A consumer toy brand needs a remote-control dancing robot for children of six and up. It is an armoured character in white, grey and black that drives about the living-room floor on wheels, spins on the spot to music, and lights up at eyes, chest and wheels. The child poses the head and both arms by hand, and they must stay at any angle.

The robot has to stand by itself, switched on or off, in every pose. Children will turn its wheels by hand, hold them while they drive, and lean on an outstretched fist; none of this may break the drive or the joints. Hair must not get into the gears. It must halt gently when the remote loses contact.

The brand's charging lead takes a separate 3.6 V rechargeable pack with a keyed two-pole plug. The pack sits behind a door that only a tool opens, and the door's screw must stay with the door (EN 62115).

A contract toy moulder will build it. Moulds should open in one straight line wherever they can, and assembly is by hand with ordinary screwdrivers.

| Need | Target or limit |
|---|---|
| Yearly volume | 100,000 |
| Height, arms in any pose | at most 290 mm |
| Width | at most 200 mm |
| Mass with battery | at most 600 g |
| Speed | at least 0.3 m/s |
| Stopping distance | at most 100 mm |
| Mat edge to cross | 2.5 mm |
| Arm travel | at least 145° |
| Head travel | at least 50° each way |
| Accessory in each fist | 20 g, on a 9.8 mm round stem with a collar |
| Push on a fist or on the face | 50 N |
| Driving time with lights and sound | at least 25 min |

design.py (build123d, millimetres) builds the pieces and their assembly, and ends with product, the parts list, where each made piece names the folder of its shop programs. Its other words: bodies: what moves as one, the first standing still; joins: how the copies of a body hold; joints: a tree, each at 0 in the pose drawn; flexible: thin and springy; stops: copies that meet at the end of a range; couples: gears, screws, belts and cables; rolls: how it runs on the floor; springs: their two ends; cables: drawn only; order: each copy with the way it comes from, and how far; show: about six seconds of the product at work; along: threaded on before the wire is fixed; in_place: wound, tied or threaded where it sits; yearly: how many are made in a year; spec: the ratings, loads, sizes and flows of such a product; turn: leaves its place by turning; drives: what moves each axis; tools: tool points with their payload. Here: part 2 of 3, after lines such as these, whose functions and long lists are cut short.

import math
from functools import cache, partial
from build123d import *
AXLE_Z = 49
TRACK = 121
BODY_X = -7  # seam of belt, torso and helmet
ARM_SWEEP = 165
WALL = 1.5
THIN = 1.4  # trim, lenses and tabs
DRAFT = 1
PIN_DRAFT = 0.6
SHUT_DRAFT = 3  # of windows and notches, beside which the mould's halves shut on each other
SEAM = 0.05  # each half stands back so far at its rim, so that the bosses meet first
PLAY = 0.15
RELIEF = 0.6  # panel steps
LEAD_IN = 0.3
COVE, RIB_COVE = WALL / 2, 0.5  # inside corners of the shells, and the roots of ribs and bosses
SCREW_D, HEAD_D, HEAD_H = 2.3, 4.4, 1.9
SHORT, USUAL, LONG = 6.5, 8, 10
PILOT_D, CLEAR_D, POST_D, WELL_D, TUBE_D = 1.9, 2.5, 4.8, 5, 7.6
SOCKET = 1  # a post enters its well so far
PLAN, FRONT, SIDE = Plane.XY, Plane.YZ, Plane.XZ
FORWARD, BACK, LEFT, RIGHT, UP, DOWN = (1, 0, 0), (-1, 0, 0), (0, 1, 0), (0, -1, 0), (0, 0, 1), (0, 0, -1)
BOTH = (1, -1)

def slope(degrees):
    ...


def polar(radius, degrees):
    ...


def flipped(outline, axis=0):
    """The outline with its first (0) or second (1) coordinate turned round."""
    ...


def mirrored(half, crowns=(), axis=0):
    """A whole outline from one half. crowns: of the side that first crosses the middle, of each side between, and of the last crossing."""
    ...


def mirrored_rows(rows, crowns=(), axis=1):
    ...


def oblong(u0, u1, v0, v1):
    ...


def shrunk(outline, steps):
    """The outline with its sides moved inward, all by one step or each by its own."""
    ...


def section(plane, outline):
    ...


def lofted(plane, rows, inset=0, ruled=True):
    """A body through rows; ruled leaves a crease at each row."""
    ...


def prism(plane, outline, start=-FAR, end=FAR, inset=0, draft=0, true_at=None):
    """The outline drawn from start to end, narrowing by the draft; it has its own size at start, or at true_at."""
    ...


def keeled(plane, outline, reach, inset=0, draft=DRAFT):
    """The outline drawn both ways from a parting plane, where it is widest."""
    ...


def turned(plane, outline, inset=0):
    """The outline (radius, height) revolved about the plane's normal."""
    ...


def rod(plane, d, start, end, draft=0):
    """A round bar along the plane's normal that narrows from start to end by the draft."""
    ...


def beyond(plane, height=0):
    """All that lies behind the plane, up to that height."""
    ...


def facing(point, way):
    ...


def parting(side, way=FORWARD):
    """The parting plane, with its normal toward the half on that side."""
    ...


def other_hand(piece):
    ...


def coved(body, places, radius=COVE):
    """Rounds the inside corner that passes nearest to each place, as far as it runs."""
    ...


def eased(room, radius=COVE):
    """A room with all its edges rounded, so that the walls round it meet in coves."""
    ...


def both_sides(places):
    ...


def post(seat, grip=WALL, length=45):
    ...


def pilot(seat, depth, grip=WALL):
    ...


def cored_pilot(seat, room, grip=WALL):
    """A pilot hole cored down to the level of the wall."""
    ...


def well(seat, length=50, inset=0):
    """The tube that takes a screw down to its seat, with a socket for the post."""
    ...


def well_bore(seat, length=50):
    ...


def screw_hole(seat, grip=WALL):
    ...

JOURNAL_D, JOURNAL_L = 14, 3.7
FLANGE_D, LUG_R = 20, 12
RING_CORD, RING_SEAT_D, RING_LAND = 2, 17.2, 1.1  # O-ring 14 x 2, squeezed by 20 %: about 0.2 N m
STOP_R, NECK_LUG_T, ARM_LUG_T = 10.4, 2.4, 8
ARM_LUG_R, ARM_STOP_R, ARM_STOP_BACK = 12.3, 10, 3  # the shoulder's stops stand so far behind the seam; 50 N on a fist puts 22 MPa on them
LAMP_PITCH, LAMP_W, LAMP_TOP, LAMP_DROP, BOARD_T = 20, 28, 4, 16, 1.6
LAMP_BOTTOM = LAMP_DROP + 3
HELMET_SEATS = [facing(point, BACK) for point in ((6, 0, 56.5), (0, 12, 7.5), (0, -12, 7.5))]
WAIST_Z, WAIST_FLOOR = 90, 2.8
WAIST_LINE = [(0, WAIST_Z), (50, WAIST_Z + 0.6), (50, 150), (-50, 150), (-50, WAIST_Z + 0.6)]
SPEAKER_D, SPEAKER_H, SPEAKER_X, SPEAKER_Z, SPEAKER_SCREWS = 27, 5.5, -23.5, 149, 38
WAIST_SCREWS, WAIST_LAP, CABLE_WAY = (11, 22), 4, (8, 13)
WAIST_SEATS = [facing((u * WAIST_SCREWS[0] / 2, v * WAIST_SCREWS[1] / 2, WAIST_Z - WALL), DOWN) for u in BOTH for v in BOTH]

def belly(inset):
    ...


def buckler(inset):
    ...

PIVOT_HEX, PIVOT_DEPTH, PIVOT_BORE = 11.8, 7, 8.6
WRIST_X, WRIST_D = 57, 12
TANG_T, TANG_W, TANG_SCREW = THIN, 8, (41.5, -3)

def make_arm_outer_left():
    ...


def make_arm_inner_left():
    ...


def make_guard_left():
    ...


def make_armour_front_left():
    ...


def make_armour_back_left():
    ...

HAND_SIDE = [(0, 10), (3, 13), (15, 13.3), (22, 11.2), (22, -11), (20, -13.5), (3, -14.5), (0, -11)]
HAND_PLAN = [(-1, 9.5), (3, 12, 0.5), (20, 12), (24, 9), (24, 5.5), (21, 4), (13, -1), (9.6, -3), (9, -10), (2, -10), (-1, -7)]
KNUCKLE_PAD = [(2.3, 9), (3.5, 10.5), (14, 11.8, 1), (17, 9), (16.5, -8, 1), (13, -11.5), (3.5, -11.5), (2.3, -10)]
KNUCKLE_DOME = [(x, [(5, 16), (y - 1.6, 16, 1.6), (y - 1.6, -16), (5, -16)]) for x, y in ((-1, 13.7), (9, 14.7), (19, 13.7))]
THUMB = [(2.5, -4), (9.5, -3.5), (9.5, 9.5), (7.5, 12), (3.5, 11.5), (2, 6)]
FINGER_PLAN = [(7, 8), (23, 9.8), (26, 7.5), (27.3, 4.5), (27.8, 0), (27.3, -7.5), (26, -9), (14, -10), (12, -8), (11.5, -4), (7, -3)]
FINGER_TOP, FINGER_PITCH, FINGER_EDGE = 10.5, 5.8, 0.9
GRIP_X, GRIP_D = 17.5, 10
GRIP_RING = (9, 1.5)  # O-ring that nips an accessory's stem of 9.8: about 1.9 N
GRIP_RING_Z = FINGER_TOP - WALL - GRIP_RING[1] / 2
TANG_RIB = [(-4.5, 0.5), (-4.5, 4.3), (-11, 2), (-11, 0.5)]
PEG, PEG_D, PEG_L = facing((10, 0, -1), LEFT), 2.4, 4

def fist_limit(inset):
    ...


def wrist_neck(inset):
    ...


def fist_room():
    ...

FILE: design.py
def grip_hole():
    """With the seat of its rubber ring"""
    hole, seat, half = GRIP_D / 2, GRIP_RING[0] / 2 + GRIP_RING[1] + 0.2, GRIP_RING[1] / 2 + 0.05
    low, high = GRIP_RING_Z - half, GRIP_RING_Z + half
    return turned(facing((GRIP_X, 0, 0), UP), [(0, -20), (hole, -20), (hole, low), (seat, low), (seat, high), (hole, high), (hole, 20), (0, 20)])


def fist_half(side, peg, holes):
    reach = TANG_SCREW[0] - WRIST_X
    with BuildPart() as grooves:
        for k in range(5):
            z = FINGER_TOP - k * FINGER_PITCH
            rows = [(z - FINGER_EDGE - 0.3, shrunk(FINGER_PLAN, -0.3)), (z, shrunk(FINGER_PLAN, FINGER_EDGE)), (z + FINGER_EDGE + 0.3, shrunk(FINGER_PLAN, -0.3))]
            add(prism(PLAN, [(11, -15), (35, -15), (35, 15), (22.3, 15), (22.3, 3), (11, -4.2)], z - FINGER_EDGE - 0.2, z + FINGER_EDGE + 0.2) - lofted(PLAN, rows))
    with BuildPart() as tang:
        with BuildSketch(SIDE):
            with Locations((reach, TANG_SCREW[1])):
                Circle(TANG_W / 2)
            Polygon((reach, TANG_SCREW[1] - TANG_W / 2), (-4, -TANG_W / 2 - 1), (-4, TANG_W / 2), (reach, TANG_SCREW[1] + TANG_W / 2), align=None)
            with Locations((reach, TANG_SCREW[1])):
                Circle(CLEAR_D / 2, mode=Mode.SUBTRACT)
        extrude(amount=-side * TANG_T)
        add(prism(PLAN, [(u, side * v) for u, v in TANG_RIB], -1.5 - WALL / 2, -1.5 + WALL / 2))
    with BuildPart() as half:
        add(keeled(SIDE, HAND_SIDE, 15, draft=5) & prism(PLAN, HAND_PLAN))
        add(prism(PLAN, FINGER_PLAN) & fist_limit(0))
        add(prism(SIDE, KNUCKLE_PAD, -10.8, -15, 0, 18, -12) & lofted(FRONT, KNUCKLE_DOME, ruled=False))
        add([prism(SIDE, THUMB, 2.5, 13, 0, 3, 10), wrist_neck(0)])
        add(grooves.part, mode=Mode.SUBTRACT)
        add([fist_room(), beyond(parting(side, LEFT), SEAM)], mode=Mode.SUBTRACT)
        add([tang.part, peg])
        add([grip_hole(), *holes], mode=Mode.SUBTRACT)
    return half.part


@cache
def make_fist_outer_left():
    return fist_half(1, rod(PEG, PEG_D + 2.2, SEAM, 11, -PIN_DRAFT), [rod(PEG, PEG_D + 0.15, 0, 12, PIN_DRAFT)])


@cache
def make_fist_inner_left():
    tip = PEG_D / 2 - PEG_L * slope(PIN_DRAFT)
    return fist_half(-1, turned(PEG, [(0, PEG_L), (tip - LEAD_IN, PEG_L), (tip, PEG_L - LEAD_IN), (PEG_D / 2 + 2.5 * slope(PIN_DRAFT), -2.5), (0, -2.5)]), [])


@cache
def make_shoulder_pivot():
    """z = 0 lies in the trunnion's face and z points into the arm"""
    flange, rim, half, outer = -JOURNAL_L - WALL, -JOURNAL_L - ARM_LUG_T, (180 - ARM_SWEEP) / 2, FLANGE_D / 2
    middle = rim + ARM_LUG_T / 2
    flank = [Vector(radius, ARM_STOP_BACK).rotate(Axis.Z, half) for radius in (outer - 1.8, ARM_LUG_R)]
    with BuildPart() as pivot:
        add(turned(PLAN, [(0, rim), (outer - SEAM, rim), (outer, middle), (outer - SEAM, -JOURNAL_L),
                          (JOURNAL_D / 2, -JOURNAL_L), (JOURNAL_D / 2 - SEAM, -LEAD_IN), (JOURNAL_D / 2 - 0.1, 0), (0, 0)]))
        add(keeled(PLAN.offset(middle), mirrored([(corner.X, corner.Y) for corner in flank], axis=1), ARM_LUG_T / 2 - 0.2, draft=PIN_DRAFT))
        with BuildSketch():
            RegularPolygon(PIVOT_HEX / 2 + 0.1, 6, major_radius=False)
        extrude(amount=PIVOT_DEPTH, taper=DRAFT)
        chamfer(pivot.faces().sort_by(Axis.Z)[-1].edges(), LEAD_IN)
        add([rod(PLAN, 2 * (outer - 1.8), rim, flange, DRAFT), rod(PLAN, PIVOT_BORE + 0.4, flange, PIVOT_DEPTH - WALL, DRAFT), screw_hole(facing((0, 0, PIVOT_DEPTH - WALL), DOWN))], mode=Mode.SUBTRACT)
    return pivot.part


def make_arm_outer_right():
    return other_hand(make_arm_outer_left())


def make_arm_inner_right():
    return other_hand(make_arm_inner_left())


def make_guard_right():
    return other_hand(make_guard_left())


def make_armour_front_right():
    return other_hand(make_armour_front_left())


def make_armour_back_right():
    return other_hand(make_armour_back_left())


def make_fist_outer_right():
    return other_hand(make_fist_outer_left())


def make_fist_inner_right():
    return other_hand(make_fist_inner_left())


# ---------------------------------------------------------------- drive: origin in the middle of the axle
# The left train is laid out; the right one is the same, turned half round about z.
MODULE, LAST_MODULE, SHIFT, BACKLASH, PRESSURE_ANGLE = 0.5, 0.6, 0.3, 0.04, 20
PINION_TEETH, WHEEL_TEETH, THIRD_TEETH, OUTPUT_TEETH = 10, 30, 40, 32
STAGES = [teeth / PINION_TEETH for teeth in (WHEEL_TEETH, WHEEL_TEETH, THIRD_TEETH, OUTPUT_TEETH)]  # 115:1
CENTRES = MODULE * (PINION_TEETH + WHEEL_TEETH) / 2 + 0.05
LAST_CENTRES = LAST_MODULE * (PINION_TEETH + OUTPUT_TEETH) / 2 + 0.05  # of the third stage too
THIRD_SHIFT = (LAST_CENTRES - 0.05) / MODULE - (PINION_TEETH + THIRD_TEETH) / 2 - SHIFT
WHEEL_FACE, PINION_FACE, LAST_FACE, OUTPUT_FACE, MOTOR_PINION_FACE = 3, 4.6, 7.2, 7, 4.5
PINION_ADDENDUM, WHEEL_ADDENDUM = 0.95, 1.1  # in modules
THRUST_D, WHEEL_BOSS, PINION_BOSS, LAST_BOSS = 3.8, 0.6, 0.4, 1.6  # the bosses take the end thrust and keep the teeth off the case
WEB_DEPTH = 1  # the gates lie in it
GEAR_L, THIRD_L, END_PLAY, RUNNING_FIT, BORE_LAND = 10.5, 21.6, 0.2, 0.1, 12
PIN_D, PIN_L, THIRD_PIN_L, PEDESTAL_T, PEDESTAL_W = 2, 14, 26, 2.8, 3.8
PIN_END_ROOM = 0.3  # at each end of a pin's seat: ISO 2338 lets these pins be 0.5 longer
GEARS = [(CENTRES, 9.9), (0, 15.6), (-LAST_CENTRES, 21.6)]  # x, and y of the wheel's boss, from the motor on
GEAR_LENGTHS, PIN_LENGTHS = (GEAR_L, GEAR_L, THIRD_L), (PIN_L, PIN_L, THIRD_PIN_L)
MOTOR_X, MOTOR_Y, MOTOR_PINION_Y = 2 * CENTRES, 8.2, 10.3
MOTOR_D, MOTOR_FLATS, MOTOR_L, MOTOR_NOSE, MOTOR_TAIL, MOTOR_SHAFT = 20, 15, 25, (6.15, 1.6), (10, 2), (2, 9.5)  # size 130
TERMINAL_PITCH, TERMINAL_Y, TERMINAL_TOP, TERMINAL_BLOCK = 8, 2.5 - MOTOR_L, MOTOR_FLATS / 2 + 2.5, (1.2, 10, 4)  # on the end cap's outer flat
# Slip clutch: the output gear is free on the axle, and a spring holds its face teeth in those of a dog.
OUTPUT_Y, OUTPUT_WEB, OUTPUT_CUP = 35, 3.2, 14
DOG_TEETH, DOG_R, DOG_H, DOG_FLANK = 12, (6, 7.9), 0.6, 40  # the flanks lean so far from the axis
DOG_D, DOG_T, DOG_HUB, DOG_L = 16.4, 1.6, 5.6, 4.8
DOG_UNDERSIZE = 0.1  # the hub is moulded so much smaller, for it grows as it is pressed on
DOG_Y = OUTPUT_Y - DOG_H - DOG_L
SPRING_D, SPRING_WIRE, SPRING_COILS, SPRING_FREE, SPRING_L = 7, 0.8, 3, 9.6, 6.5  # 5.8 N a mm
AXLE_D, AXLE_TIP, AXLE_END, AXLE_COLLAR = 4, 3, 59, (7.5, 1)
COLLAR_Y = OUTPUT_Y + OUTPUT_WEB + SPRING_L
DRIVER_Y, DRIVER_L, DRIVER_HEX = 51, 15, 7
CASE_X, CASE_Y, CASE_Z, CASE_WALL = MOTOR_X + MOTOR_FLATS / 2 + 0.2, 35.4, 11.2, 1.1  # inside
CRADLE_T = 1.3  # of the walls that carry the motors and the dogs
CLUTCH_BAY, CLUTCH_END = (-17.2, 11), GEARS[2][1] + THIRD_L + END_PLAY  # the case steps out round the last stage
NOSE_D, NOSE_ROOT, NOSE_END = 9, 10.8, 50.7
CASE_SCREW = (22.5, 30)
CASE_SEATS = [facing((way * CASE_SCREW[0], way * CASE_SCREW[1], WALL), UP) for way in BOTH]
MOUNT_SEATS = [facing((-way * CASE_SCREW[0], way * CASE_SCREW[1], WALL - CASE_Z), UP) for way in BOTH]
MOUNT_GRIP = WALL + CASE_WALL
BOARD_L, BOARD_W, BOARD_Z, BOARD_HOLE, BOARD_PEG = 35, 45, 18.6, (14, 19), (-9, 20.5)
BOARD_SEATS = [facing((way * BOARD_HOLE[0], way * BOARD_HOLE[1], BOARD_Z + BOARD_T), UP) for way in BOTH]
HALF_TURN = Location((0, 0, 0), (0, 0, 180))


def along_axle(x=0, y=0):
    return Plane((x, y, 0), x_dir=FORWARD, z_dir=LEFT)


def both_trains(features):
    return [*features, *(HALF_TURN * feature for feature in features)]


def tip_radius(teeth, shift, module=MODULE):
    return module * (teeth / 2 + shift + (PINION_ADDENDUM if teeth == PINION_TEETH else WHEEL_ADDENDUM))


def involute(teeth, shift, module=MODULE):
    """The outline of a spur gear: a pinion has a tooth on x, and a wheel a gap."""
    pitch, turn = module * teeth / 2, 0 if teeth == PINION_TEETH else 180 / teeth
    base, root, tip = pitch * math.cos(math.radians(PRESSURE_ANGLE)), pitch + module * (shift - 1.25), tip_radius(teeth, shift, module)
    roll = lambda radius: math.tan(angle := math.acos(min(base / radius, 1))) - angle
    half = lambda radius: math.degrees((module * (math.pi / 2 + 2 * shift * slope(PRESSURE_ANGLE)) - BACKLASH) / (2 * pitch) + roll(pitch) - roll(radius))
    foot, edges = max(base, root), []
    for k in range(teeth):
        at = lambda radius, way, step=0: polar(radius, turn + 360 * (k + step) / teeth + way * half(radius))
        flank = (foot, (foot + tip) / 2, tip)
        edges += [Edge.make_three_point_arc(*(at(radius, -1) for radius in flank)), Edge.make_line(at(tip, -1), at(tip, 1)), Edge.make_three_point_arc(*(at(radius, 1) for radius in flank[::-1]))]
        edges.append(Edge.make_three_point_arc(at(foot, 1), polar(root, turn + 360 * (k + 0.5) / teeth), at(foot, -1, 1)) if base > root else Edge.make_line(at(foot, 1), at(foot, -1, 1)))
    return Face(Wire(edges))


def gear_bore(d, length):
    """For a press fit: parallel, with a lead-in."""
    return turned(PLAN, [(0, 0), (d / 2 + 0.2, 0), (d / 2, 0.2), (d / 2, length), (0, length)])


def running_bore(d, length):
    """Parallel over its land, with a lead-in at each end."""
    bore = (d + RUNNING_FIT) / 2
    return turned(PLAN, [(0, 0), (bore + 0.2, 0), (bore, max(0.2, length - BORE_LAND)), (bore, length - 0.2), (bore + 0.2, length), (0, length)])


@cache
def make_motor_pinion():
    with BuildPart() as gear:
        extrude(involute(PINION_TEETH, SHIFT), MOTOR_PINION_FACE, dir=UP)
        add(gear_bore(MOTOR_SHAFT[0] - 0.04, MOTOR_PINION_FACE), mode=Mode.SUBTRACT)
    return gear.part


def compound_gear(teeth, shift, module, face, boss, length):
    """A wheel of so many teeth, a collar, and a pinion of that module and face, between two thrust bosses."""
    top, foot = WHEEL_BOSS + WHEEL_FACE, length - boss - face
    with BuildPart() as gear:
        extrude(PLAN.offset(WHEEL_BOSS) * involute(teeth, shift), WHEEL_FACE, dir=UP)
        add(rod(PLAN, 2 * tip_radius(PINION_TEETH, SHIFT, module) + 0.2, foot, top, -2 * DRAFT))
        extrude(PLAN.offset(foot) * involute(PINION_TEETH, SHIFT, module), face, dir=UP)
        add([rod(PLAN, THRUST_D, WHEEL_BOSS, 0, DRAFT), rod(PLAN, THRUST_D, foot + face, length, 3 * DRAFT)])
        rim = MODULE * teeth / 2 - 2.1
        add([running_bore(PIN_D, length), turned(PLAN.offset(WHEEL_BOSS), [(2.6, 0), (rim, 0), (rim - 0.2, WEB_DEPTH), (2.8, WEB_DEPTH)])], mode=Mode.SUBTRACT)
    return gear.part


@cache
def make_compound_gear():
    return compound_gear(WHEEL_TEETH, -SHIFT, MODULE, PINION_FACE, PINION_BOSS, GEAR_L)


@cache
def make_third_gear():
    return compound_gear(THIRD_TEETH, THIRD_SHIFT, LAST_MODULE, LAST_FACE, LAST_BOSS, THIRD_L)


def dog_teeth(face, way, turn):
    """A ring of ramps that stand on a face, up or down."""
    half = 90 / DOG_TEETH - 0.2
    outline = [polar(DOG_R[0], -half), polar(DOG_R[1], -half), polar(DOG_R[1], half), polar(DOG_R[0], half)]
    tooth = prism(PLAN, outline, face, face + way * DOG_H, draft=DOG_FLANK, true_at=face + way * DOG_H / 2)
    return [place * tooth for place in PolarLocations(0, DOG_TEETH, turn)]


@cache
def make_output_gear():
    """A cup for the clutch's spring, with the face teeth under its web."""
    with BuildPart() as gear:
        extrude(involute(OUTPUT_TEETH, -SHIFT, LAST_MODULE), OUTPUT_FACE, dir=UP)
        add(dog_teeth(0, -1, 0))
        add([running_bore(AXLE_D, OUTPUT_WEB), rod(PLAN, OUTPUT_CUP, OUTPUT_FACE, OUTPUT_WEB, DRAFT)], mode=Mode.SUBTRACT)
    return gear.part


@cache
def make_clutch_dog():
    """Pressed on the axle's tip, up to its shoulder; the hub is the axle's inner journal."""
    hub = (DOG_HUB - DOG_UNDERSIZE) / 2
    with BuildPart() as dog:
        add(turned(PLAN, [(0, 0), (hub - LEAD_IN, 0), (hub, LEAD_IN), (hub, DOG_L - DOG_T), (DOG_D / 2, DOG_L - DOG_T), (DOG_D / 2, DOG_L), (0, DOG_L)]))
        add(dog_teeth(DOG_L, 1, 180 / DOG_TEETH))
        add(gear_bore(AXLE_TIP - 0.08, DOG_L).mirror(PLAN.offset(DOG_L / 2)), mode=Mode.SUBTRACT)
    return dog.part


def coil_spring(outside, wire, length):
    with BuildPart() as spring:
        with BuildSketch():
            Circle(outside / 2)
            Circle(outside / 2 - wire, mode=Mode.SUBTRACT)
        extrude(amount=length)
    return spring.part


@cache
def make_clutch_spring():
    return coil_spring(SPRING_D, SPRING_WIRE, SPRING_L)


def axle_profile(collar_d, collar_t):
    """Radius and height, from the tip under the dog to the end under the wheel."""
    tip, shank, rim, seat, end = AXLE_TIP / 2, AXLE_D / 2, collar_d / 2, COLLAR_Y - DOG_Y, AXLE_END - DOG_Y
    return [(0, 0), (tip - LEAD_IN, 0), (tip, LEAD_IN), (tip, DOG_L - 0.15), (shank, DOG_L - 0.15 + shank - tip), (shank, seat), (rim - 0.2, seat), (rim, seat + 0.2),
            (rim, seat + collar_t - 0.2), (rim - 0.2, seat + collar_t), (shank, seat + collar_t), (shank, end - LEAD_IN), (shank - LEAD_IN, end), (0, end)]


@cache
def make_stub_axle():
    # knurled under the dog and under the hub driver; drawn plain
    with BuildPart() as axle:
        add(turned(PLAN, axle_profile(*AXLE_COLLAR)))
    return axle.part


@cache
def make_hub_driver():
    with BuildPart() as driver:
        add(rod(PLAN, DRIVER_HEX + 2, 0, WALL))
        with BuildSketch(PLAN.offset(WALL)):
            RegularPolygon(DRIVER_HEX / 2 + 0.1, 6, major_radius=False)
        extrude(amount=DRIVER_L - WALL, taper=PIN_DRAFT)
        chamfer(driver.faces().sort_by(Axis.Z)[-1].edges(), LEAD_IN)
        add([gear_bore(AXLE_D - 0.08, AXLE_END - DRIVER_Y), pilot(PLAN.offset(DRIVER_L + WALL), DRIVER_L)], mode=Mode.SUBTRACT)
    return driver.part


def case_box(side, inset):
    near, far = CLUTCH_BAY
    end = [(CASE_X, CASE_Y), (far, CASE_Y), (far, CLUTCH_END), (near, CLUTCH_END), (near, CASE_Y), (-CASE_X, CASE_Y)]
    return prism(PLAN, end + flipped(flipped(end), 1), 0, side * (CASE_Z + CASE_WALL - inset), inset - CASE_WALL, DRAFT)


def pedestal(side, x0, x1, y0, y1):
    return prism(PLAN, oblong(x0, x1, y0, y1), 0, side * (CASE_Z + 0.5), draft=-PIN_DRAFT)


def axle_seat():
    """The outer bearing, with the thrust face of the axle's collar."""
    thrust, bore, relief = COLLAR_Y + AXLE_COLLAR[1] + END_PLAY, (AXLE_D + RUNNING_FIT) / 2, AXLE_COLLAR[0] / 2 + 0.3
    return turned(along_axle(), [(0, CLUTCH_END - 1), (relief, CLUTCH_END - 1), (relief, thrust - 0.1), (bore, thrust), (bore, NOSE_END + 1), (0, NOSE_END + 1)])


def terminal_window():
    """The motor's tags stand out through the case's side."""
    _, width, length = TERMINAL_BLOCK
    middle = MOTOR_Y + TERMINAL_Y
    return keeled(PLAN, oblong(CASE_X - 1, CASE_X + 3, middle - length / 2 - 0.5, middle + length / 2 + 1.2), width / 2 + 1, draft=SHUT_DRAFT)


def case_bores():
    """Seats of motor, pins and axle, half in each half of the case."""
    journal = rod(along_axle(0, DOG_Y), DOG_HUB + RUNNING_FIT, -0.6, DOG_L)
    pins = [rod(along_axle(x, y + length / 2), PIN_D + 0.02, -pin / 2 - PIN_END_ROOM, pin / 2 + PIN_END_ROOM) for (x, y), length, pin in zip(GEARS, GEAR_LENGTHS, PIN_LENGTHS)]
    motor = [rod(along_axle(MOTOR_X, MOTOR_Y), d + 0.06, start, start + 3) for d, start in ((MOTOR_NOSE[0], -0.5), (MOTOR_TAIL[0], -MOTOR_L - 2.5))]
    return both_trains([axle_seat(), journal, *pins, *motor, terminal_window()])


def case_half(side, bosses, holes):
    cheek, tail, flank = MOTOR_X - MOTOR_FLATS / 2 - 0.2, MOTOR_Y - MOTOR_L, PEDESTAL_W / 2
    walls = [pedestal(side, cheek - 1, CASE_X + 1, MOTOR_Y + 0.15, MOTOR_Y + CRADLE_T), pedestal(side, cheek - 1, CASE_X + 1, tail - CRADLE_T, tail - 0.15),
             pedestal(side, cheek - 1.2, cheek, tail - 1, MOTOR_Y + 1), pedestal(side, -DOG_HUB / 2 - CRADLE_T, DOG_HUB / 2 + CRADLE_T, DOG_Y - 0.6, DOG_Y + DOG_L - DOG_T - 0.7)]
    for x, y in GEARS[:2]:
        walls += [pedestal(side, x - flank, x + flank, start, start + PEDESTAL_T) for start in (y - END_PLAY - PEDESTAL_T, y + GEAR_L + END_PLAY)]
    last_x, last_y = GEARS[2]
    walls.append(pedestal(side, last_x - flank, last_x + flank, -tail + 1, last_y - END_PLAY))
    pad = prism(PLAN, oblong(last_x - flank, last_x + flank, CLUTCH_END + 0.5, CLUTCH_END + PEDESTAL_T + 0.4), 0, side * 3, draft=5)
    root = CLUTCH_END + 0.5
    nose = turned(along_axle(), [(0, root), (NOSE_ROOT / 2, root), (NOSE_ROOT / 2 - 0.1, root + 2.7), (NOSE_D / 2, root + 3.7), (NOSE_D / 2, NOSE_END + 1), (0, NOSE_END + 1)])
    nose &= prism(PLAN, oblong(-9, 9, 0, NOSE_END), 0, side * 6, draft=DRAFT)
    with BuildPart() as room:
        add(case_box(side, CASE_WALL))
        add(both_trains(walls), mode=Mode.SUBTRACT)
    with BuildPart() as half:
        add([case_box(side, 0), *both_trains([nose, pad])])
        add(room.part, mode=Mode.SUBTRACT)
        add(bosses)
        add([*case_bores(), *holes], mode=Mode.SUBTRACT)
    return half.part


@cache
def make_gear_case_lower():
    return case_half(-1, [post(seat, length=CASE_Z + 0.5) for seat in CASE_SEATS], [pilot(seat, CASE_Z) for seat in CASE_SEATS] + [screw_hole(seat, MOUNT_GRIP) for seat in MOUNT_SEATS])


@cache
def make_gear_case_upper():
    top = CASE_Z + CASE_WALL
    bosses = [well(seat, top - seat.origin.Z) for seat in CASE_SEATS] + [rod(seat, TUBE_D, -WALL, top - seat.origin.Z, -PIN_DRAFT) for seat in MOUNT_SEATS]
    bosses += both_trains([rod(facing((*place, BOARD_Z), DOWN), d, 0, BOARD_Z - top + 0.5, -DRAFT) for place, d in ((BOARD_HOLE, POST_D), (BOARD_PEG, 2.4))])
    holes = [well_bore(seat, 25) for seat in (*CASE_SEATS, *MOUNT_SEATS)] + [pilot(seat, BOARD_Z - top + 0.5, BOARD_T) for seat in BOARD_SEATS]
    return case_half(1, bosses, holes)


# ---------------------------------------------------------------- wheel: origin in the middle of the tread, z outward
TYRE_R, TYRE_W, TYRE_SEAT_R, RIB_H, RIB_W, RIB_COUNT = AXLE_Z, 10, 45.4, 0.6, 1.8, 64
TREAD = [(-TYRE_W / 2, 0.6, 0.2), (-3, 0.18, RIB_H), (0, 0, RIB_H), (3, 0.18, RIB_H), (TYRE_W / 2, 0.6, 0.2)]  # z, drop of the shoulder, height of the ribs
RIM_R, RIM_T, SEAT_DRAFT = 46.5, 1.3, 0.85
TYRE_STRETCH, TYRE_KEYS, TYRE_KEY = 0.6, 6, (0.6, 2, 6)  # on the diameter; height, width and length of a key
FACE_UNDER, HUB_TOP, HUB_HOLE = 9.5, 14, 5.4
HUB_FLOOR = DRIVER_Y + DRIVER_L - TRACK / 2
HUB_MOUTH = -7.5  # the hub reaches in over the steel of the axle
COVER = [(43.9, 3.8), (43.9, 5), (RIM_R, 5), (RIM_R, 6.1), (46, 6.6), (44.6, 6.7, 0.8), (38.5, 12.3, 0.4), (36.4, 12.3), (35, 11), (27.6, 11, 0.2), (26.4, 12.5), (23.6, 12.5), (22.4, 11.2), (12, 11.5),
         (6.4, 11.6), (6.1, HUB_TOP), (0, HUB_TOP), (0, HUB_MOUTH), (5.2, HUB_MOUTH), (5.45, 10.1), (11.2, 10.1), (11.8, FACE_UNDER),
         (23, FACE_UNDER, -1.5), (27, FACE_UNDER), (35.6, FACE_UNDER), (37.2, 11.2, -0.8), (42.6, 6.6), (42.7, 3.8)]
COVER_COVES = [(0, 43.9, 5), (0, 37.2, 11.2), (0, 5.45, 10.1)]  # at the lip, under the dome and at the hub
UNDER_DOME = [(0, -9), (44, -9), (44, 6.5, 0.7), (38, 11.8), (0, 11.8)]
SPOKES, WINDOW_R, WINDOW_HALF, SLOT_R, SLOT_HALF = 5, (12.3, 22.3), 19, (28.8, 32.8), 12.5
SPOKE_PAD = [(14.5, -2), (21.3, -3.6, 0.3), (21.3, 3.6), (14.5, 2)]
STUD_R, STUD_D = 10, 3.2
DISC_R, DISC_T, DISC_HOLE = 36, 1.1, 11.4
RING_SCREWS, RING_SCREW_R, RING_SCREW_TURN = 3, 41.3, 18
PAD_D, PAD_TURN = 6, 13  # round pads on each side of a screw
RING_SEATS = [Plane((*polar(RING_SCREW_R, turn), -4.2), x_dir=polar(1, turn), z_dir=DOWN) for turn in range(RING_SCREW_TURN, 360, 360 // RING_SCREWS)]
DISC_Z = FACE_UNDER - DISC_T
INNER_RING = [(RIM_R, -5), (RIM_R, -5 - RIM_T), (37.6, -5 - RIM_T), (37, -5.5), (33, DISC_Z), (34.2, DISC_Z), (38.1, -5), (44, -5), (44.15, 4.9 - LEAD_IN), (44.15 + LEAD_IN, 4.9), (TYRE_SEAT_R - 0.15, 4.9), (TYRE_SEAT_R, -5)]
RING_COVES = [(0, radius, -TYRE_W / 2) for radius in (38, 44)]  # at the feet of cone and rim
WHEEL_TURNS = (-23, 31)


def tyre_keys(grow):
    """Ribs on the rim that drive the tyre by its notches."""
    height, width, length = TYRE_KEY
    key = prism(PLAN, oblong(TYRE_SEAT_R - 1, TYRE_SEAT_R + height, -width / 2, width / 2), -TYRE_W / 2 - 0.5, length + grow - TYRE_W / 2, -grow, DRAFT)
    return [place * key for place in PolarLocations(0, TYRE_KEYS)]


@cache
def make_tyre():
    half = math.degrees(RIB_W / 2 / TYRE_R)
    tread = lambda land, rib: [corner for k in range(RIB_COUNT) for corner in ((*polar(land, 360 * k / RIB_COUNT - half), rib), polar(land, 360 * k / RIB_COUNT + half))]
    with BuildPart() as tyre:
        loft([section(PLAN.offset(z), tread(TYRE_R - RIB_H - drop, rib)) for z, drop, rib in TREAD])
        add([rod(PLAN, 2 * TYRE_SEAT_R - TYRE_STRETCH, -TYRE_W / 2 - 1, TYRE_W / 2 + 1, SEAT_DRAFT), *tyre_keys(0.1)], mode=Mode.SUBTRACT)
    return tyre.part


@cache
def make_wheel_cover():
    inner, outer = WINDOW_R
    with BuildPart() as cover:
        add(coved(turned(PLAN, COVER), COVER_COVES, RIM_T / 2))
        with BuildSketch(PLAN.offset(11)):
            RegularPolygon(STUD_R + 1.3, SPOKES)
            with PolarLocations(0, SPOKES, 180 / SPOKES):
                add(section(PLAN, SPOKE_PAD))
        extrude(amount=1.1)
        with BuildSketch(PLAN.offset(11)):
            with PolarLocations(STUD_R, SPOKES):
                Circle(STUD_D / 2)
            with PolarLocations(STUD_R - 2.5, SPOKES):
                Rectangle(4, 1.6)
        extrude(amount=2)
        add([post(seat, length=14) & turned(PLAN, UNDER_DOME) for seat in RING_SEATS])
        with BuildSketch(PLAN.offset(FACE_UNDER)):
            with PolarLocations(0, SPOKES):
                add(section(PLAN, [(*polar(outer, -WINDOW_HALF), outer - polar(outer, WINDOW_HALF)[0]), (*polar(outer, WINDOW_HALF), 0.6), (inner + 1.6, 3, 1.6), (inner + 1.6, -3, 0.6)]))
                add(section(PLAN, [(*polar(SLOT_R[1], -SLOT_HALF), 0.8), polar(SLOT_R[1], SLOT_HALF), (*polar(SLOT_R[0], SLOT_HALF), -0.7), polar(SLOT_R[0], -SLOT_HALF)]))
        extrude(amount=4, mode=Mode.SUBTRACT)
        with BuildSketch(PLAN.offset(HUB_FLOOR)):
            RegularPolygon(DRIVER_HEX / 2 + 0.02, 6, major_radius=False)
        extrude(amount=HUB_MOUTH - HUB_FLOOR, taper=-PIN_DRAFT, mode=Mode.SUBTRACT)
        hub_seat = PLAN.offset(HUB_FLOOR + WALL)
        add([screw_hole(hub_seat), rod(hub_seat, HUB_HOLE - 0.2, 0, 8, -DRAFT), *(pilot(seat, 9) for seat in RING_SEATS)], mode=Mode.SUBTRACT)
    return cover.part

@cache
def make_backing_disc():
    """The diffuser behind the windows and slots."""
    with BuildPart() as disc:
        with BuildSketch():
            Circle(DISC_R)
            Circle(DISC_HOLE / 2, mode=Mode.SUBTRACT)
        extrude(amount=DISC_T)
    return disc.part


@cache
def make_inner_ring():
    with BuildPart() as ring:
        add([coved(turned(PLAN, INNER_RING), RING_COVES, RIM_T / 2), *tyre_keys(0)])
        add([rod(seat, TUBE_D, -WALL, 1.5, -5) for seat in RING_SEATS])
        add([well_bore(seat, 4) for seat in RING_SEATS], mode=Mode.SUBTRACT)
        with BuildSketch(PLAN.offset(-5 - RIM_T)):
            for way in BOTH:
                with PolarLocations(RING_SCREW_R + 0.5, RING_SCREWS, RING_SCREW_TURN + way * PAD_TURN):
                    Circle(PAD_D / 2)
        extrude(amount=0.15, mode=Mode.SUBTRACT)
    return ring.part


# ---------------------------------------------------------------- drum: origin in the middle of the axle
DRUM_SEAM, DRUM_END, DRUM_LEAN = NOSE_D / 2, 50.5, 2
DRUM = [(39.3, 20), (40.7, 36), (40.8, 40), (39.4, 41), (37, 53)]  # radius, y
DRUM_CROWNS = (0, -0.3, 0, 0, 0.2, 0)
DRUM_SWELL = 0.45  # the upper half is so much larger, to meet the lower half's draft at the seam
HIP_PANEL = mirrored([(-12, 39), (21, 38.5), (31, 34.5), (37.5, 25), (45, 10)], axis=1)
DECK, DECK_Z = oblong(BODY_X - 21, BODY_X + 29, -19, 19), WAIST_Z - AXLE_Z
ON_DRUM = Location((BODY_X, 0, -AXLE_Z))  # the torso's frame, seen from the axle
DRUM_SEATS = [facing((u * 24, v * 41.7, 9), DOWN) for u in BOTH for v in BOTH]
LAMP_D, LAMP_X = 3, 17  # behind the middle of the wheel's windows
DRUM_LAMPS = [facing((way * LAMP_X, way * (DRUM_END - WALL - 1), DRUM_SEAM), (0, way, 0)) for way in BOTH]
PACK, PACK_Y, PACK_Z = (32, 46, 11), -4, -33  # three AAA cells in a sleeve
PACK_END = PACK_Y + PACK[1] / 2
BAY, BAY_TOP = oblong(-16.5, 16.5, -27.5, 27.5), PACK_Z + PACK[2] + 0.2
DOOR = mirrored([(17.5, 27.5), (17.5, -28.5), (6, -28.5), (4, -37.5)])
DOOR_SEAT, DOOR_TONGUE = facing((0, -33, -37.8), DOWN), 10
DOOR_SCREW, INSERT_D, INSERT_L = (2, 6), 3, 4  # M2 in a brass insert, for the door is opened at each charge
DOOR_NECK, RETAINER = (1.4, 2), (1.5, 4, 0.5)  # a washer on the screw's neck keeps it in the door, which it lifts as it is undone
RETAINER_SEAT = DOOR_SEAT.offset(RETAINER[2] + 0.1 - WALL)
# The pack's plug and its socket hang on flying leads and lie beside the pack; they come out of the bay with it
SOCKET_BODY, PLUG_BODY, PLUG_NOSE, PLUG_PITCH, PLUG_AT = (11, 6.4, 5), (7, 6.4, 5), (6, 4.8, 3.2), 2.5, (2, 23.85, -33.4)
LEAD_HOLE, LEAD_HOLE_D = (12, 25), 4
SWITCH_AT, SWITCH_PITCH, SWITCH_PLATE, SWITCH_TRAVEL, SWITCH_KNOB = (0, 36.5, -32), 15, 0.5, 3, 3
SWITCH_SEATS = [facing(Vector(SWITCH_AT) + (way * SWITCH_PITCH / 2, 0, SWITCH_PLATE), UP) for way in BOTH]
ROLLER_X, ROLLER_R, ROLLER_W, ROLLER_LIFT = 34, 7.5, 4.4, 0.2
ROLLER_Z = ROLLER_R + ROLLER_LIFT
ROLLER_PIN_L, ROLLER_WEB, FORK_T = 16, 1.6, 2
# Front and rear, a roller's pin rises so far in its fork before it bears. Two springs hold the rear one down with 1.1 N: the robot stands
# upright, and its tyres keep the floor with half its weight while the front roller is on a mat of 3
ROLLER_TRAVELS = (0.2, 2.6)
FORK_TUBE_Y, FORK_TUBE_D, FORK_BORE = 6.3, 6, 3.2  # the tubes shut the pin in, and guide the springs
ROLLER_SPRING_D, ROLLER_SPRING_WIRE, ROLLER_SPRING_COILS, ROLLER_SPRING_FREE, ROLLER_SPRING_L = 3, 0.25, 24, 26, 19
FORK_TUBES = [facing((ROLLER_X, way * FORK_TUBE_Y, ROLLER_Z + PIN_D / 2 - AXLE_Z), UP) for way in BOTH]
SKIRT_FLOOR, SKIRT_BACK = 5, 19.5
SKIRT_SEATS = [facing((25, way * 10, SKIRT_FLOOR + 0.1 - AXLE_Z), DOWN) for way in BOTH]
HORN_TAB, TAB_T, TAB_HOOK = (21.5, 26), 1.5, (35.8, 37.4, 2.5)  # the hook rises behind the upper drum's wall: back, front and height
# A place on each root that is rounded: of deck and ties; of the bay, its rib and the gear case's posts
DECK_ROOTS = [(22.5, 0, 33.5), *both_sides([(6, 19, 39.5), (23, 48.7, 20), (-23, 48.7, 20), (23, 44, 21), (-23, 44, 21), (25, 44, 20.5), (-25, 44, 20.5)])]
BAY_ROOTS = [(-18.5, 0, -33), (5.5, 19, -22), (5.5, 20.5, -22), (-25, 30, -29), (25, -30, -29)]


@cache
def drum_barrel(side, inset):
    """The barrel of one half: the upper one goes all the way round; the lower one runs on along its tangents, past the axle and up to the seam."""
    ends = [(0, DRUM[-1][1]), (0, -DRUM[-1][1])]
    skin = mirrored([(r + DRUM_SWELL * (side > 0), y) for r, y in DRUM], DRUM_CROWNS, 1)
    profile = section(PLAN, shrunk([*ends, *skin[len(DRUM):], *skin[:len(DRUM)]], [0, 0, *[inset] * (len(skin) - 1), 0]))
    if side > 0:
        return Solid.revolve(profile, 360, Axis.Y)
    start = profile.rotate(Axis.Y, DRUM_LEAN)
    wall = Solid.extrude(start, Vector(slope(DRUM_LEAN), 0, 1) * 14)
    return Solid.revolve(start, 180 - 2 * DRUM_LEAN, Axis.Y) + wall + wall.mirror(Plane.YZ) + prism(SIDE, [(0, 0), (1, 13), (-1, 13)], -55, 55)


@cache
def drum_body(side, inset):
    return drum_barrel(side, inset) & keeled(PLAN.offset(DRUM_SEAM), oblong(-60, 60, -DRUM_END, DRUM_END), 50, inset)


def drum_parting(side):
    return facing((0, 0, DRUM_SEAM), Vector(UP) * side)


def deck(inset):
    block = prism(PLAN, DECK, DECK_Z + 1, 20, inset, -2)
    return block - ON_DRUM * prism(SIDE, WAIST_LINE) if not inset else block & beyond(PLAN, DECK_Z - inset)


def lamp_holes():
    return [rod(lamp, LAMP_D + 0.1, -1, 5) for lamp in DRUM_LAMPS]


def drum_ties():
    """Ribs that tie the four posts to the end walls."""
    return [prism(PLAN, oblong(x - 0.6, x + 0.6, y, math.copysign(55, y)), z + WALL + 2, 45, draft=-PIN_DRAFT) for x, y, z in (seat.origin for seat in DRUM_SEATS)]


@cache
def make_drum_upper():
    panel = prism(PLAN, HIP_PANEL, DRUM_SEAM - 1, 45, draft=DRAFT) & drum_barrel(1, -0.4)
    with BuildPart() as room:
        add([eased(drum_body(1, WALL)), eased(deck(WALL)), beyond(drum_parting(1), SEAM)])
        add([*map(post, DRUM_SEATS), *drum_ties()], mode=Mode.SUBTRACT)
    with BuildPart() as half:
        add([drum_body(1, 0), panel, deck(0)])
        add(room.part, mode=Mode.SUBTRACT)
        with BuildSketch(PLAN.offset(DECK_Z - 3)):
            with Locations((BODY_X, 0)):
                RectangleRounded(*CABLE_WAY, 3)
        extrude(amount=6, mode=Mode.SUBTRACT)
        add([*(cored_pilot(seat, drum_body(1, WALL)) for seat in DRUM_SEATS), *(ON_DRUM * screw_hole(seat) for seat in WAIST_SEATS), *lamp_holes()], mode=Mode.SUBTRACT)
    return coved(half.part, DECK_ROOTS, RIB_COVE)


def bay(inset):
    """The battery bay, grown outward by inset."""
    return eased(prism(PLAN, BAY, BAY_TOP + inset, -45, -inset * 1.2, -DRAFT), COVE + inset)


def door_cup(grow):
    return rod(DOOR_SEAT, TUBE_D + 2 * grow, -WALL - grow * (grow > 1), 6, -2)


def drum_notches():
    """The ways of the gear case's noses and of the skirts' tabs."""
    nose = NOSE_D / 2 + 0.05
    mouth = nose + 6 * slope(SHUT_DRAFT)
    noses = prism(SIDE, [(-mouth, 6), (-nose, 0, nose), (nose, 0), (mouth, 6)], -46, -53)
    tabs = [prism(FRONT, oblong(way * (HORN_TAB[0] - PLAY), way * (HORN_TAB[1] + PLAY), DRUM_SEAM - TAB_T - PLAY, 6), 36, 43) for way in BOTH]
    return both_trains([noses, *tabs])


def tongue_way():
    return prism(PLAN, oblong(-DOOR_TONGUE / 2, DOOR_TONGUE / 2, BAY[2][1] - 0.5, BAY[2][1] + 3.2), -45, BAY_TOP + 3, draft=-SHUT_DRAFT) & drum_barrel(-1, WALL + 0.01)


def fork():
    foot, gap = ROLLER_Z - AXLE_Z - 0.9, ROLLER_W / 2
    cheek = [(ROLLER_X - 3.5, foot), (ROLLER_X + 3.2, foot), (ROLLER_X + 3.8, -5), (ROLLER_X - 12, -25)]
    cheeks = [prism(SIDE, cheek) & prism(PLAN, oblong(0, 50, way * gap, way * (gap + FORK_T + 0.9)), -10, -45, draft=PIN_DRAFT) for way in BOTH]
    return cheeks + [rod(tube, FORK_TUBE_D, foot - tube.origin.Z, 30, -PIN_DRAFT) for tube in FORK_TUBES]


def fork_room(travel):
    """The slot of the roller's pin, open downward, and the bores of the tubes."""
    eye, reach = PIN_D / 2 + 0.05, ROLLER_PIN_L / 2 + PIN_END_ROOM
    top = travel - 0.05
    jaws = [(-eye - 0.35, -1), (-eye - 0.05, -0.4), (-eye, top, eye), (eye, top), (eye + 0.05, -0.4), (eye + 0.35, -1)]
    slot = Pos(ROLLER_X, 0, ROLLER_Z - AXLE_Z) * prism(SIDE, jaws, -reach, reach)
    return [slot, *(rod(tube, FORK_BORE, ROLLER_SPRING_L, -PIN_D, -PIN_DRAFT) for tube in FORK_TUBES)]


@cache
def make_drum_lower():
    outside = both_trains([*fork(), *(post(seat, length=16) for seat in SKIRT_SEATS)])
    mounts = [post(seat, MOUNT_GRIP, 25) for seat in MOUNT_SEATS] + [post(seat, SWITCH_PLATE, 10) for seat in SWITCH_SEATS]
    latch = [door_cup(WALL + 0.1), rod(DOOR_SEAT, 2 * INSERT_D + 0.2, -WALL, -WALL - 7, PIN_DRAFT), prism(PLAN, oblong(-2, 2, DOOR_SEAT.origin.Y, BAY[0][1]), -37, -29.5, draft=DRAFT)]
    with BuildPart() as room:
        add([eased(drum_body(-1, WALL)), beyond(drum_parting(-1), SEAM)])
        add([*map(well, DRUM_SEATS), *mounts, bay(WALL), prism(PLAN, oblong(-8, 8, -39, -28), -45, -36.8), *latch], mode=Mode.SUBTRACT)
    with BuildPart() as half:
        add([drum_body(-1, 0), *outside])
        add(room.part, mode=Mode.SUBTRACT)
        add([*fork_room(ROLLER_TRAVELS[0]), *(HALF_TURN * cut for cut in fork_room(ROLLER_TRAVELS[1]))], mode=Mode.SUBTRACT)
        add([bay(0), prism(PLAN, DOOR, -45, -30, -PLAY) - drum_barrel(-1, WALL - 0.01), door_cup(0.1), tongue_way()], mode=Mode.SUBTRACT)
        add(prism(PLAN, oblong(-3, 14, PACK_END + 0.1, PACK_END + 1.3), BAY_TOP + 0.5, BAY_TOP - 8, draft=PIN_DRAFT))
        with BuildSketch(PLAN.offset(-45)):
            with Locations(SWITCH_AT[:2]):
                Rectangle(SWITCH_KNOB + SWITCH_TRAVEL + 1, SWITCH_KNOB + 0.8)
            with Locations(LEAD_HOLE):
                Circle(LEAD_HOLE_D / 2)
        extrude(amount=45 + BAY_TOP + 3, mode=Mode.SUBTRACT)
        pilots = both_trains([pilot(seat, 12) for seat in SKIRT_SEATS]) + [pilot(seat, 17, MOUNT_GRIP) for seat in MOUNT_SEATS] + [pilot(seat, 6.7, SWITCH_PLATE) for seat in SWITCH_SEATS]
        add([*map(well_bore, DRUM_SEATS), *pilots, rod(DOOR_SEAT, INSERT_D, -WALL, -WALL - 8, PIN_DRAFT), *drum_notches(), *lamp_holes()], mode=Mode.SUBTRACT)
    return coved(half.part, BAY_ROOTS, RIB_COVE)


@cache
def make_battery_door():
    """A piece of the drum's skin with a tongue at one end and a sunk screw at the other"""
    edge = DOOR[0][1]
    ribs = [rib for way in BOTH for rib in ((14, PACK_Y + way * 13, PACK_Z), (8, PLUG_AT[1] + way * 1.9, PLUG_AT[2] - PLUG_BODY[2] / 2))]  # under the pack and under its connector
    with BuildPart() as door:
        add(prism(PLAN, DOOR, -45, -30) & drum_barrel(-1, 0) - drum_barrel(-1, WALL - 0.1))
        add(prism(PLAN, oblong(-DOOR_TONGUE / 2, DOOR_TONGUE / 2, edge - 3, edge), -45, -30) & drum_barrel(-1, 1) - drum_barrel(-1, WALL + 1))
        add(prism(PLAN, oblong(-DOOR_TONGUE / 2, DOOR_TONGUE / 2, edge - 3, edge + 2), -45, -30) & drum_barrel(-1, WALL + 0.1) - drum_barrel(-1, 2 * WALL))
        add([prism(PLAN, oblong(-half, half, y - 0.65, y + 0.65), top, -40, draft=-DRAFT) & drum_barrel(-1, 1) for half, y, top in ribs])
        add(door_cup(0) & drum_barrel(-1, 1))
        add([well_bore(DOOR_SEAT, 6), rod(RETAINER_SEAT, RETAINER[1] + 0.2, 0, -1)], mode=Mode.SUBTRACT)
    feet = [(0, y + way * 0.7, -38) for _, y, _ in ribs if y < edge - 3 for way in BOTH]
    return coved(door.part, feet, RIB_COVE)


@cache
def make_roller():
    """It turns on a steel pin."""
    half, hub, rim = ROLLER_W / 2, PIN_D / 2 + 1.2, ROLLER_R - 1.3
    face = [(0, half), (hub, half), (hub + 0.15, ROLLER_WEB / 2), (rim - 0.45, ROLLER_WEB / 2), (rim - 0.3, half - 0.3), (rim, half - 0.3)]
    with BuildPart() as roller:
        add(turned(PLAN, [*face[:-1], (*face[-1], ROLLER_R - rim), *flipped(face, 1)[::-1]]))
        add(Pos(Z=-half) * running_bore(PIN_D, ROLLER_W), mode=Mode.SUBTRACT)
    return roller.part


@cache
def make_roller_spring():
    return coil_spring(ROLLER_SPRING_D, ROLLER_SPRING_WIRE, ROLLER_SPRING_L)


# ---------------------------------------------------------------- skirt: origin on the floor under the axle
WINGS = mirrored([(10.5, 35.5), (17, 39.5), (18, 48), (20, 53.4), (27, 53.4), (27, 41), (35, 25), (34, 21), (27, 16.5)])
WINGS_FACE = mirrored_rows([(14, [(42, 0), (41, 38), (10, 38)]), (38, [(43.7, 0), (43, 38), (10, 38)]), (55, [(43, 0), (42.5, 38), (10, 38)])])
FEET = mirrored([(22, 23), (26.5, 16), (26.5, 9.8), (23.5, 7.3)])
FEET_FLARE = [-3, -3, -1.5, -0.5, -1.5, -3, -3, -0.5]
FEET_PLAN = mirrored([(40, 17), (39, 23), (35.5, 29.5), (10, 40)], axis=1)
KEEL = mirrored([(6.5, 40.5), (10.5, 34.5), (13.5, 27), (17, SKIRT_FLOOR)])
KEEL_SIDE = [(10, 0), (39.5, 0), (45, 27), (44, 43), (10, 43)]
BIB = mirrored([(4, 30.5), (10.5, 26), (13.5, 14), (8.5, 7.5)])
BIB_SIDE = [(10, 0), (44.5, 0), (47.3, 26), (45, 33), (10, 33)]
LOUVRES, LOUVRE = (13.5, 18.5, 23.5), (12, 2.6)
BADGE_Z, BADGE_D = 35.3, 9
FEATHERS = [[(26.5, 40.5), (29, 35.5), (19.5, 28.5), (17.5, 33)], [(29.5, 34.5), (31.5, 30.5), (22, 23), (20, 27.5)], [(32, 29.5), (34, 25), (33, 22), (27, 18), (22.5, 22)]]
QUILL = [(9, 32.5), (10.3, 33), (13, 27.5), (11.7, 27)]
TALONS = [[(18.7, 27.5), (17, 29.3), (13, 24.3), (15.2, 24)], [(19.6, 23), (13.6, 22.6), (14, 20.5), (18.4, 20)]]
FANG = [(11.5, 13), (13.3, 7), (7.5, 5.8), (6.5, 9)]
KEEL_BEAD = [(11.7, 27), (13, 27.5), (16.4, 6), (15.1, 6)]
SKIRT_COVES = [(43, 0, 38.5), *both_sides([(43, 7.5, 36), (41, 30, 31.5), (40, 29.5, 20), (27.5, 26.5, 11), (44, 10, 11.5), (39.5, 8.5, 6.5)])]  # behind keel, wings, feet and bib


@cache
def skirt_body(inset):
    with BuildPart() as body:
        add(prism(FRONT, WINGS, SKIRT_BACK - 2, 46, inset, 2, 42) & lofted(PLAN, WINGS_FACE, inset))
        add(lofted(FRONT, [(SKIRT_BACK - 2, shrunk(FEET, FEET_FLARE)), (41, FEET)], inset) & prism(PLAN, FEET_PLAN, inset=inset))
        add(prism(FRONT, KEEL, SKIRT_BACK - 2, 46, inset, PIN_DRAFT) & prism(SIDE, KEEL_SIDE, inset=inset))
        add(prism(FRONT, BIB, 36, 48, inset, 3, 46) & prism(SIDE, BIB_SIDE, inset=inset))
    return body.part


def roller_slot():
    return prism(FRONT, oblong(-ROLLER_W / 2 - 0.4, ROLLER_W / 2 + 0.4, 0, 9.5), 48, 15, draft=-SHUT_DRAFT, true_at=44)


def skirt_holes():
    """Shut all round, so that the screws hold the skirt by their shanks; a slide forms each"""
    return [Pos(Z=AXLE_Z) * rod(seat, CLEAR_D, 1, -WALL - 0.1) for seat in SKIRT_SEATS]


@cache
def make_skirt():
    on_floor = Location((0, 0, AXLE_Z))
    feathers = [prism(FRONT, outline, 40, 46, draft=3) & lofted(PLAN, WINGS_FACE, -1) for feather in FEATHERS for outline in (feather, flipped(feather))]
    quills = [prism(FRONT, outline, 43, 45.6) for outline in (QUILL, flipped(QUILL))]
    badge = turned(facing((43.5, 0, BADGE_Z), FORWARD), [(0, 0), (BADGE_D / 2, 0), (BADGE_D / 2, 1), (BADGE_D / 2 - 1, 2.2, 0.1), (1.2, 2.8), (0, 2.8)])
    top, (back, front, high) = AXLE_Z + DRUM_SEAM - SEAM, TAB_HOOK
    tab = [(42, top - TAB_T), (back, top - TAB_T + 0.1), (back, top + high), (front, top + high - 0.1), (front, top), (42, top - 0.08)]
    tabs = [prism(SIDE, tab, way * HORN_TAB[0], way * HORN_TAB[1]) for way in BOTH]
    talons = [prism(FRONT, outline, 41, 44, draft=3) & lofted(PLAN, WINGS_FACE, -RELIEF) for talon in TALONS for outline in (talon, flipped(talon))]
    fangs = [prism(FRONT, outline, 39.5, 43.5, draft=8) for outline in (FANG, flipped(FANG))]
    beads = [prism(FRONT, outline, 39, 45.5, draft=PIN_DRAFT) & prism(SIDE, KEEL_SIDE, inset=-0.4) for outline in (KEEL_BEAD, flipped(KEEL_BEAD))]
    with BuildPart() as skirt:
        add([skirt_body(0), *feathers, *quills, badge])
        add([*talons, *fangs, *beads])
        add([skirt_body(WALL), on_floor * drum_barrel(-1, -0.1), beyond(FRONT, SKIRT_BACK)], mode=Mode.SUBTRACT)
        add(tabs)
        with BuildPart(mode=Mode.SUBTRACT):
            with BuildSketch(FRONT.offset(40)):
                with Locations(*[(0, z) for z in LOUVRES]):
                    Rectangle(*LOUVRE)
            extrude(amount=10)
            add(prism(SIDE, BIB_SIDE, inset=RELIEF), mode=Mode.SUBTRACT)
        add([roller_slot(), *skirt_holes()], mode=Mode.SUBTRACT)
    return coved(skirt.part, SKIRT_COVES)


# ---------------------------------------------------------------- belt: in the torso's frame
BELT = mirrored_rows([
    (66, [(43, 19), (39, 27), (0, 38.5), (-24, 33), (-33, 20)]),
    (86, [(35.5, 14), (30, 27.5), (0, 37.3), (-20, 31), (-28, 17)]),
    (100, [(28, 12), (22, 24), (0, 35.5), (-17, 28), (-23.5, 15)])], (0.3, 0.8, 2.6, 1.5, 1.2, 0.8))
BELT_SIDE = [(0, 98.5), (20, 98, 1.5), (50, 76), (50, 60), (-40, 60), (-40, 92), (-20, 98)]
BELT_GAP = 0.5
BELT_NOTCH = mirrored([(10, 89), (15, 101)])
BUCKLE = mirrored_rows([(78, [(41.5, 8.5), (33, 15)]), (90, [(35.5, 9.5), (27, 16)])])
SHIELD = mirrored([(12.5, 81.5), (16, 78), (21, 71), (16, 52), (0, 41.5)])
SHIELD_SIDE = [(20, 84), (41, 84, 2.6), (48.8, 39), (20, 39)]
SHIELD_WINDOW = mirrored([(8, 78), (11, 74), (7.5, 53), (0, 47.5)])
INSET_LIP = mirrored([(8.5, 79.3), (13.5, 74), (11.5, 63)])
HIP_PLATE = [(30.5, 86.5), (25, 87.5), (19.5, 82), (21.5, 74), (19, 74.5), (20, 71), (22.5, 71), (31.5, 83.5)]  # its foot is blunt and joins the shield, where it would run out on the drum to a feather edge
BELT_SEATS = [facing((-WALL - SOCKET, way * 31.3, 94.5), BACK) for way in BOTH]


@cache
def belt_body(inset):
    return lofted(PLAN, BELT, inset, ruled=False) & prism(SIDE, BELT_SIDE, inset=inset)


@cache
def shield(inset):
    return prism(FRONT, SHIELD, 28, 50, inset, 5, 46) & prism(SIDE, SHIELD_SIDE, inset=inset)


@cache
def belt_bed():
    """The drum as the belt lies on it: its crown rises a little toward the seam, so that the halves slide on."""
    drum = Location((-BODY_X, 0, AXLE_Z)) * drum_barrel(1, -BELT_GAP)
    crown = AXLE_Z + DRUM[2][0] + DRUM_SWELL + BELT_GAP
    return drum + prism(SIDE, [(-0.5, 60), (-BODY_X, 60), (-BODY_X, crown), (-0.5, crown + (0.5 - BODY_X) * slope(SHUT_DRAFT))], -45, 45)


def belt_webs(side, half, above):
    """Each screw boss runs into the belt's upper corner"""
    return [prism(FRONT, oblong(y - math.copysign(half, y), math.copysign(40, y), z + above, 100), side * SEAM, side * 30, draft=-PIN_DRAFT) for _, y, z in (seat.origin for seat in BELT_SEATS)]


def belt_half(side, plates, rooms, bosses, holes):
    with BuildPart() as room:
        add([belt_body(WALL), *rooms])
        add(beyond(parting(side), SEAM))
        add(bosses, mode=Mode.SUBTRACT)
    with BuildPart() as half:
        add([belt_body(0), *plates])
        add(room.part, mode=Mode.SUBTRACT)
        add(belt_bed(), mode=Mode.SUBTRACT)
        add([belly(-0.2), *holes], mode=Mode.SUBTRACT)
    return half.part


@cache
def make_belt_front():
    plates = [prism(FRONT, outline, 15, 48, draft=DRAFT) & belt_body(-1) - belt_body(1) for outline in (HIP_PLATE, flipped(HIP_PLATE))]
    holes = [*(pilot(seat, 12.5) for seat in BELT_SEATS), prism(FRONT, BELT_NOTCH, 20, 45, draft=-DRAFT), prism(FRONT, SHIELD_WINDOW, 36, 52), buckler(-0.3)]
    return belt_half(1, [*plates, lofted(PLAN, BUCKLE), shield(0)], [lofted(PLAN, BUCKLE, WALL), shield(THIN)], [*map(post, BELT_SEATS), *belt_webs(1, 1.2, -1.2)], holes)


@cache
def make_belt_back():
    return belt_half(-1, [], [], [*(well(seat, 25) for seat in BELT_SEATS), *belt_webs(-1, 2.4, 2.8)], [well_bore(seat, 25) for seat in BELT_SEATS])


@cache
def make_shield_inset():
    face = lambda inset: prism(SIDE, SHIELD_SIDE, inset=inset)
    with BuildPart() as plate:
        add(prism(FRONT, SHIELD_WINDOW, 30, 52, 0.1) & face(0.4) - face(THIN + 0.3))
        add(prism(FRONT, INSET_LIP, 30, 52) & face(THIN) - face(THIN + 1))
    return plate.part


# ---------------------------------------------------------------- boards
SOCKETS = {"supply": (-12.5, 18.8), "left motor": (-12.5, 12.5), "right motor": (-12.5, 6.5), "speaker": (-12.5, 0.5), "chest lamp": (-12.5, -5.5), "visor lamp": (-12.5, -11.5),
           "left lamp": (12.5, 0.5), "right lamp": (12.5, -6.5)}  # two poles along x
# Only like loads share a kind of plug. From lead to lead: JST XH (3 A), JST PH (2 A), Molex PicoBlade, JST ZH, and JST ZH of three poles with the middle one empty (1 A)
SOCKET_PITCHES = {"supply": 2.5, "left motor": 2, "right motor": 2, "speaker": 1.25, "chest lamp": 1.5, "visor lamp": 1.5, "left lamp": 3, "right lamp": 3}
LAMP_PADS = [(way * 2, -8.5) for way in BOTH]


@cache
def make_main_board():
    with BuildPart() as board:
        with BuildSketch():
            Rectangle(BOARD_L, BOARD_W)
            with Locations(*[(seat.origin.X, seat.origin.Y) for seat in BOARD_SEATS]):
                Circle(2.7 / 2, mode=Mode.SUBTRACT)
        extrude(amount=BOARD_T)
    return board.part


@cache
def make_lamp_board():
    """Origin between its two holes; the lamps stand LAMP_DROP under them."""
    with BuildPart() as board:
        with BuildSketch():
            with Locations((0, LAMP_TOP)):
                Rectangle(LAMP_W, LAMP_TOP + LAMP_BOTTOM, align=(Align.CENTER, Align.MAX))
            with GridLocations(LAMP_PITCH, 1, 2, 1):
                Circle(2.7 / 2, mode=Mode.SUBTRACT)
        extrude(amount=BOARD_T)
    return board.part


# ---------------------------------------------------------------- bought pieces
TIE_W, TIE_AT = 2.5, HELMET_SEATS[1].origin + (10, 0, 0)


@cache
def make_screw(length=USUAL):
    shank, head = SCREW_D / 2, HEAD_D / 2
    with BuildPart() as screw:
        add(turned(PLAN, [(0, -length), (0.25, -length), (shank, 1.84 - length), (shank, 0), (head, 0), (head, 1.1), (1.45, HEAD_H), (0, HEAD_H)]))
        with BuildSketch(PLAN.offset(HEAD_H)):
            Rectangle(2.4, 0.5)
            Rectangle(0.5, 2.4)
        extrude(amount=-1, mode=Mode.SUBTRACT)
    return screw.part


@cache
def make_door_screw():
    (d, length), (neck, neck_l) = DOOR_SCREW, DOOR_NECK
    with BuildPart() as screw:
        add(turned(PLAN, [(0, -length), (d / 2 - 0.25, -length), (d / 2, 0.25 - length), (d / 2, -neck_l), (neck / 2, -neck_l), (neck / 2, 0), (d, 0), (d, 0.7), (0.58 * d, 0.8 * d), (0, 0.8 * d)]))
        with BuildSketch(PLAN.offset(0.8 * d)):
            Rectangle(d, 0.5)
            Rectangle(0.5, d)
        extrude(amount=-1, mode=Mode.SUBTRACT)
    return screw.part


@cache
def make_screw_retainer():
    bore, outside, thickness = RETAINER
    with BuildPart() as washer:
        with BuildSketch():
            Circle(outside / 2)
            Circle(bore / 2, mode=Mode.SUBTRACT)
        extrude(amount=-thickness)
    return washer.part


@cache
def make_insert():
    with BuildPart() as insert:
        with BuildSketch():
            Circle(INSERT_D / 2)
            Circle(DOOR_SCREW[0] / 2, mode=Mode.SUBTRACT)
        extrude(amount=-INSERT_L)
    return insert.part


@cache
def make_pin(length=PIN_L):
    with BuildPart() as pin:
        Cylinder(PIN_D / 2, length, align=(Align.CENTER, Align.CENTER, Align.MIN))
        chamfer(pin.edges().filter_by(GeomType.CIRCLE), 0.2)
    return pin.part


@cache
def make_friction_ring():
    with BuildPart() as ring:
        Torus((JOURNAL_D + RING_CORD) / 2, RING_CORD / 2)
    return ring.part


@cache
def make_grip_ring():
    with BuildPart() as ring:
        Torus(sum(GRIP_RING) / 2, GRIP_RING[1] / 2)
    return ring.part


@cache
def make_motor():
    """Can, bearing bosses and two solder tags; the shaft leaves along z, the tags stand on the flat toward +x."""
    with BuildPart() as can:
        with BuildSketch():
            Circle(MOTOR_D / 2)
            Rectangle(MOTOR_FLATS, MOTOR_D, mode=Mode.INTERSECT)
        extrude(amount=-MOTOR_L)
        add([rod(PLAN, MOTOR_NOSE[0], 0, MOTOR_NOSE[1]), rod(PLAN, MOTOR_TAIL[0], -MOTOR_L, -MOTOR_L - MOTOR_TAIL[1])])
        with Locations((MOTOR_FLATS / 2, 0, TERMINAL_Y)):
            Box(*TERMINAL_BLOCK, align=(Align.MIN, Align.CENTER, Align.CENTER))
        with Locations(*[(TERMINAL_TOP, way * TERMINAL_PITCH / 2, TERMINAL_Y) for way in BOTH]):
            Box(2, 0.4, 1.8, align=(Align.MAX, Align.CENTER, Align.CENTER))
        add(rod(PLAN, MOTOR_SHAFT[0] + 0.06, -MOTOR_L, 2), mode=Mode.SUBTRACT)
    return can.part


@cache
def make_motor_shaft():
    # knurled under the pinion; drawn plain
    with BuildPart() as shaft:
        add(rod(PLAN, MOTOR_SHAFT[0], 0.05 - MOTOR_L, MOTOR_SHAFT[1]))
    return shaft.part


@cache
def make_speaker():
    with BuildPart() as speaker:
        add(turned(PLAN, [(0, 1), (SPEAKER_D / 2 - 1.5, 0.3), (SPEAKER_D / 2 - 1.5, 0), (SPEAKER_D / 2, 0), (SPEAKER_D / 2, 2), (8, 3), (8, SPEAKER_H), (0, SPEAKER_H)]))
    return speaker.part
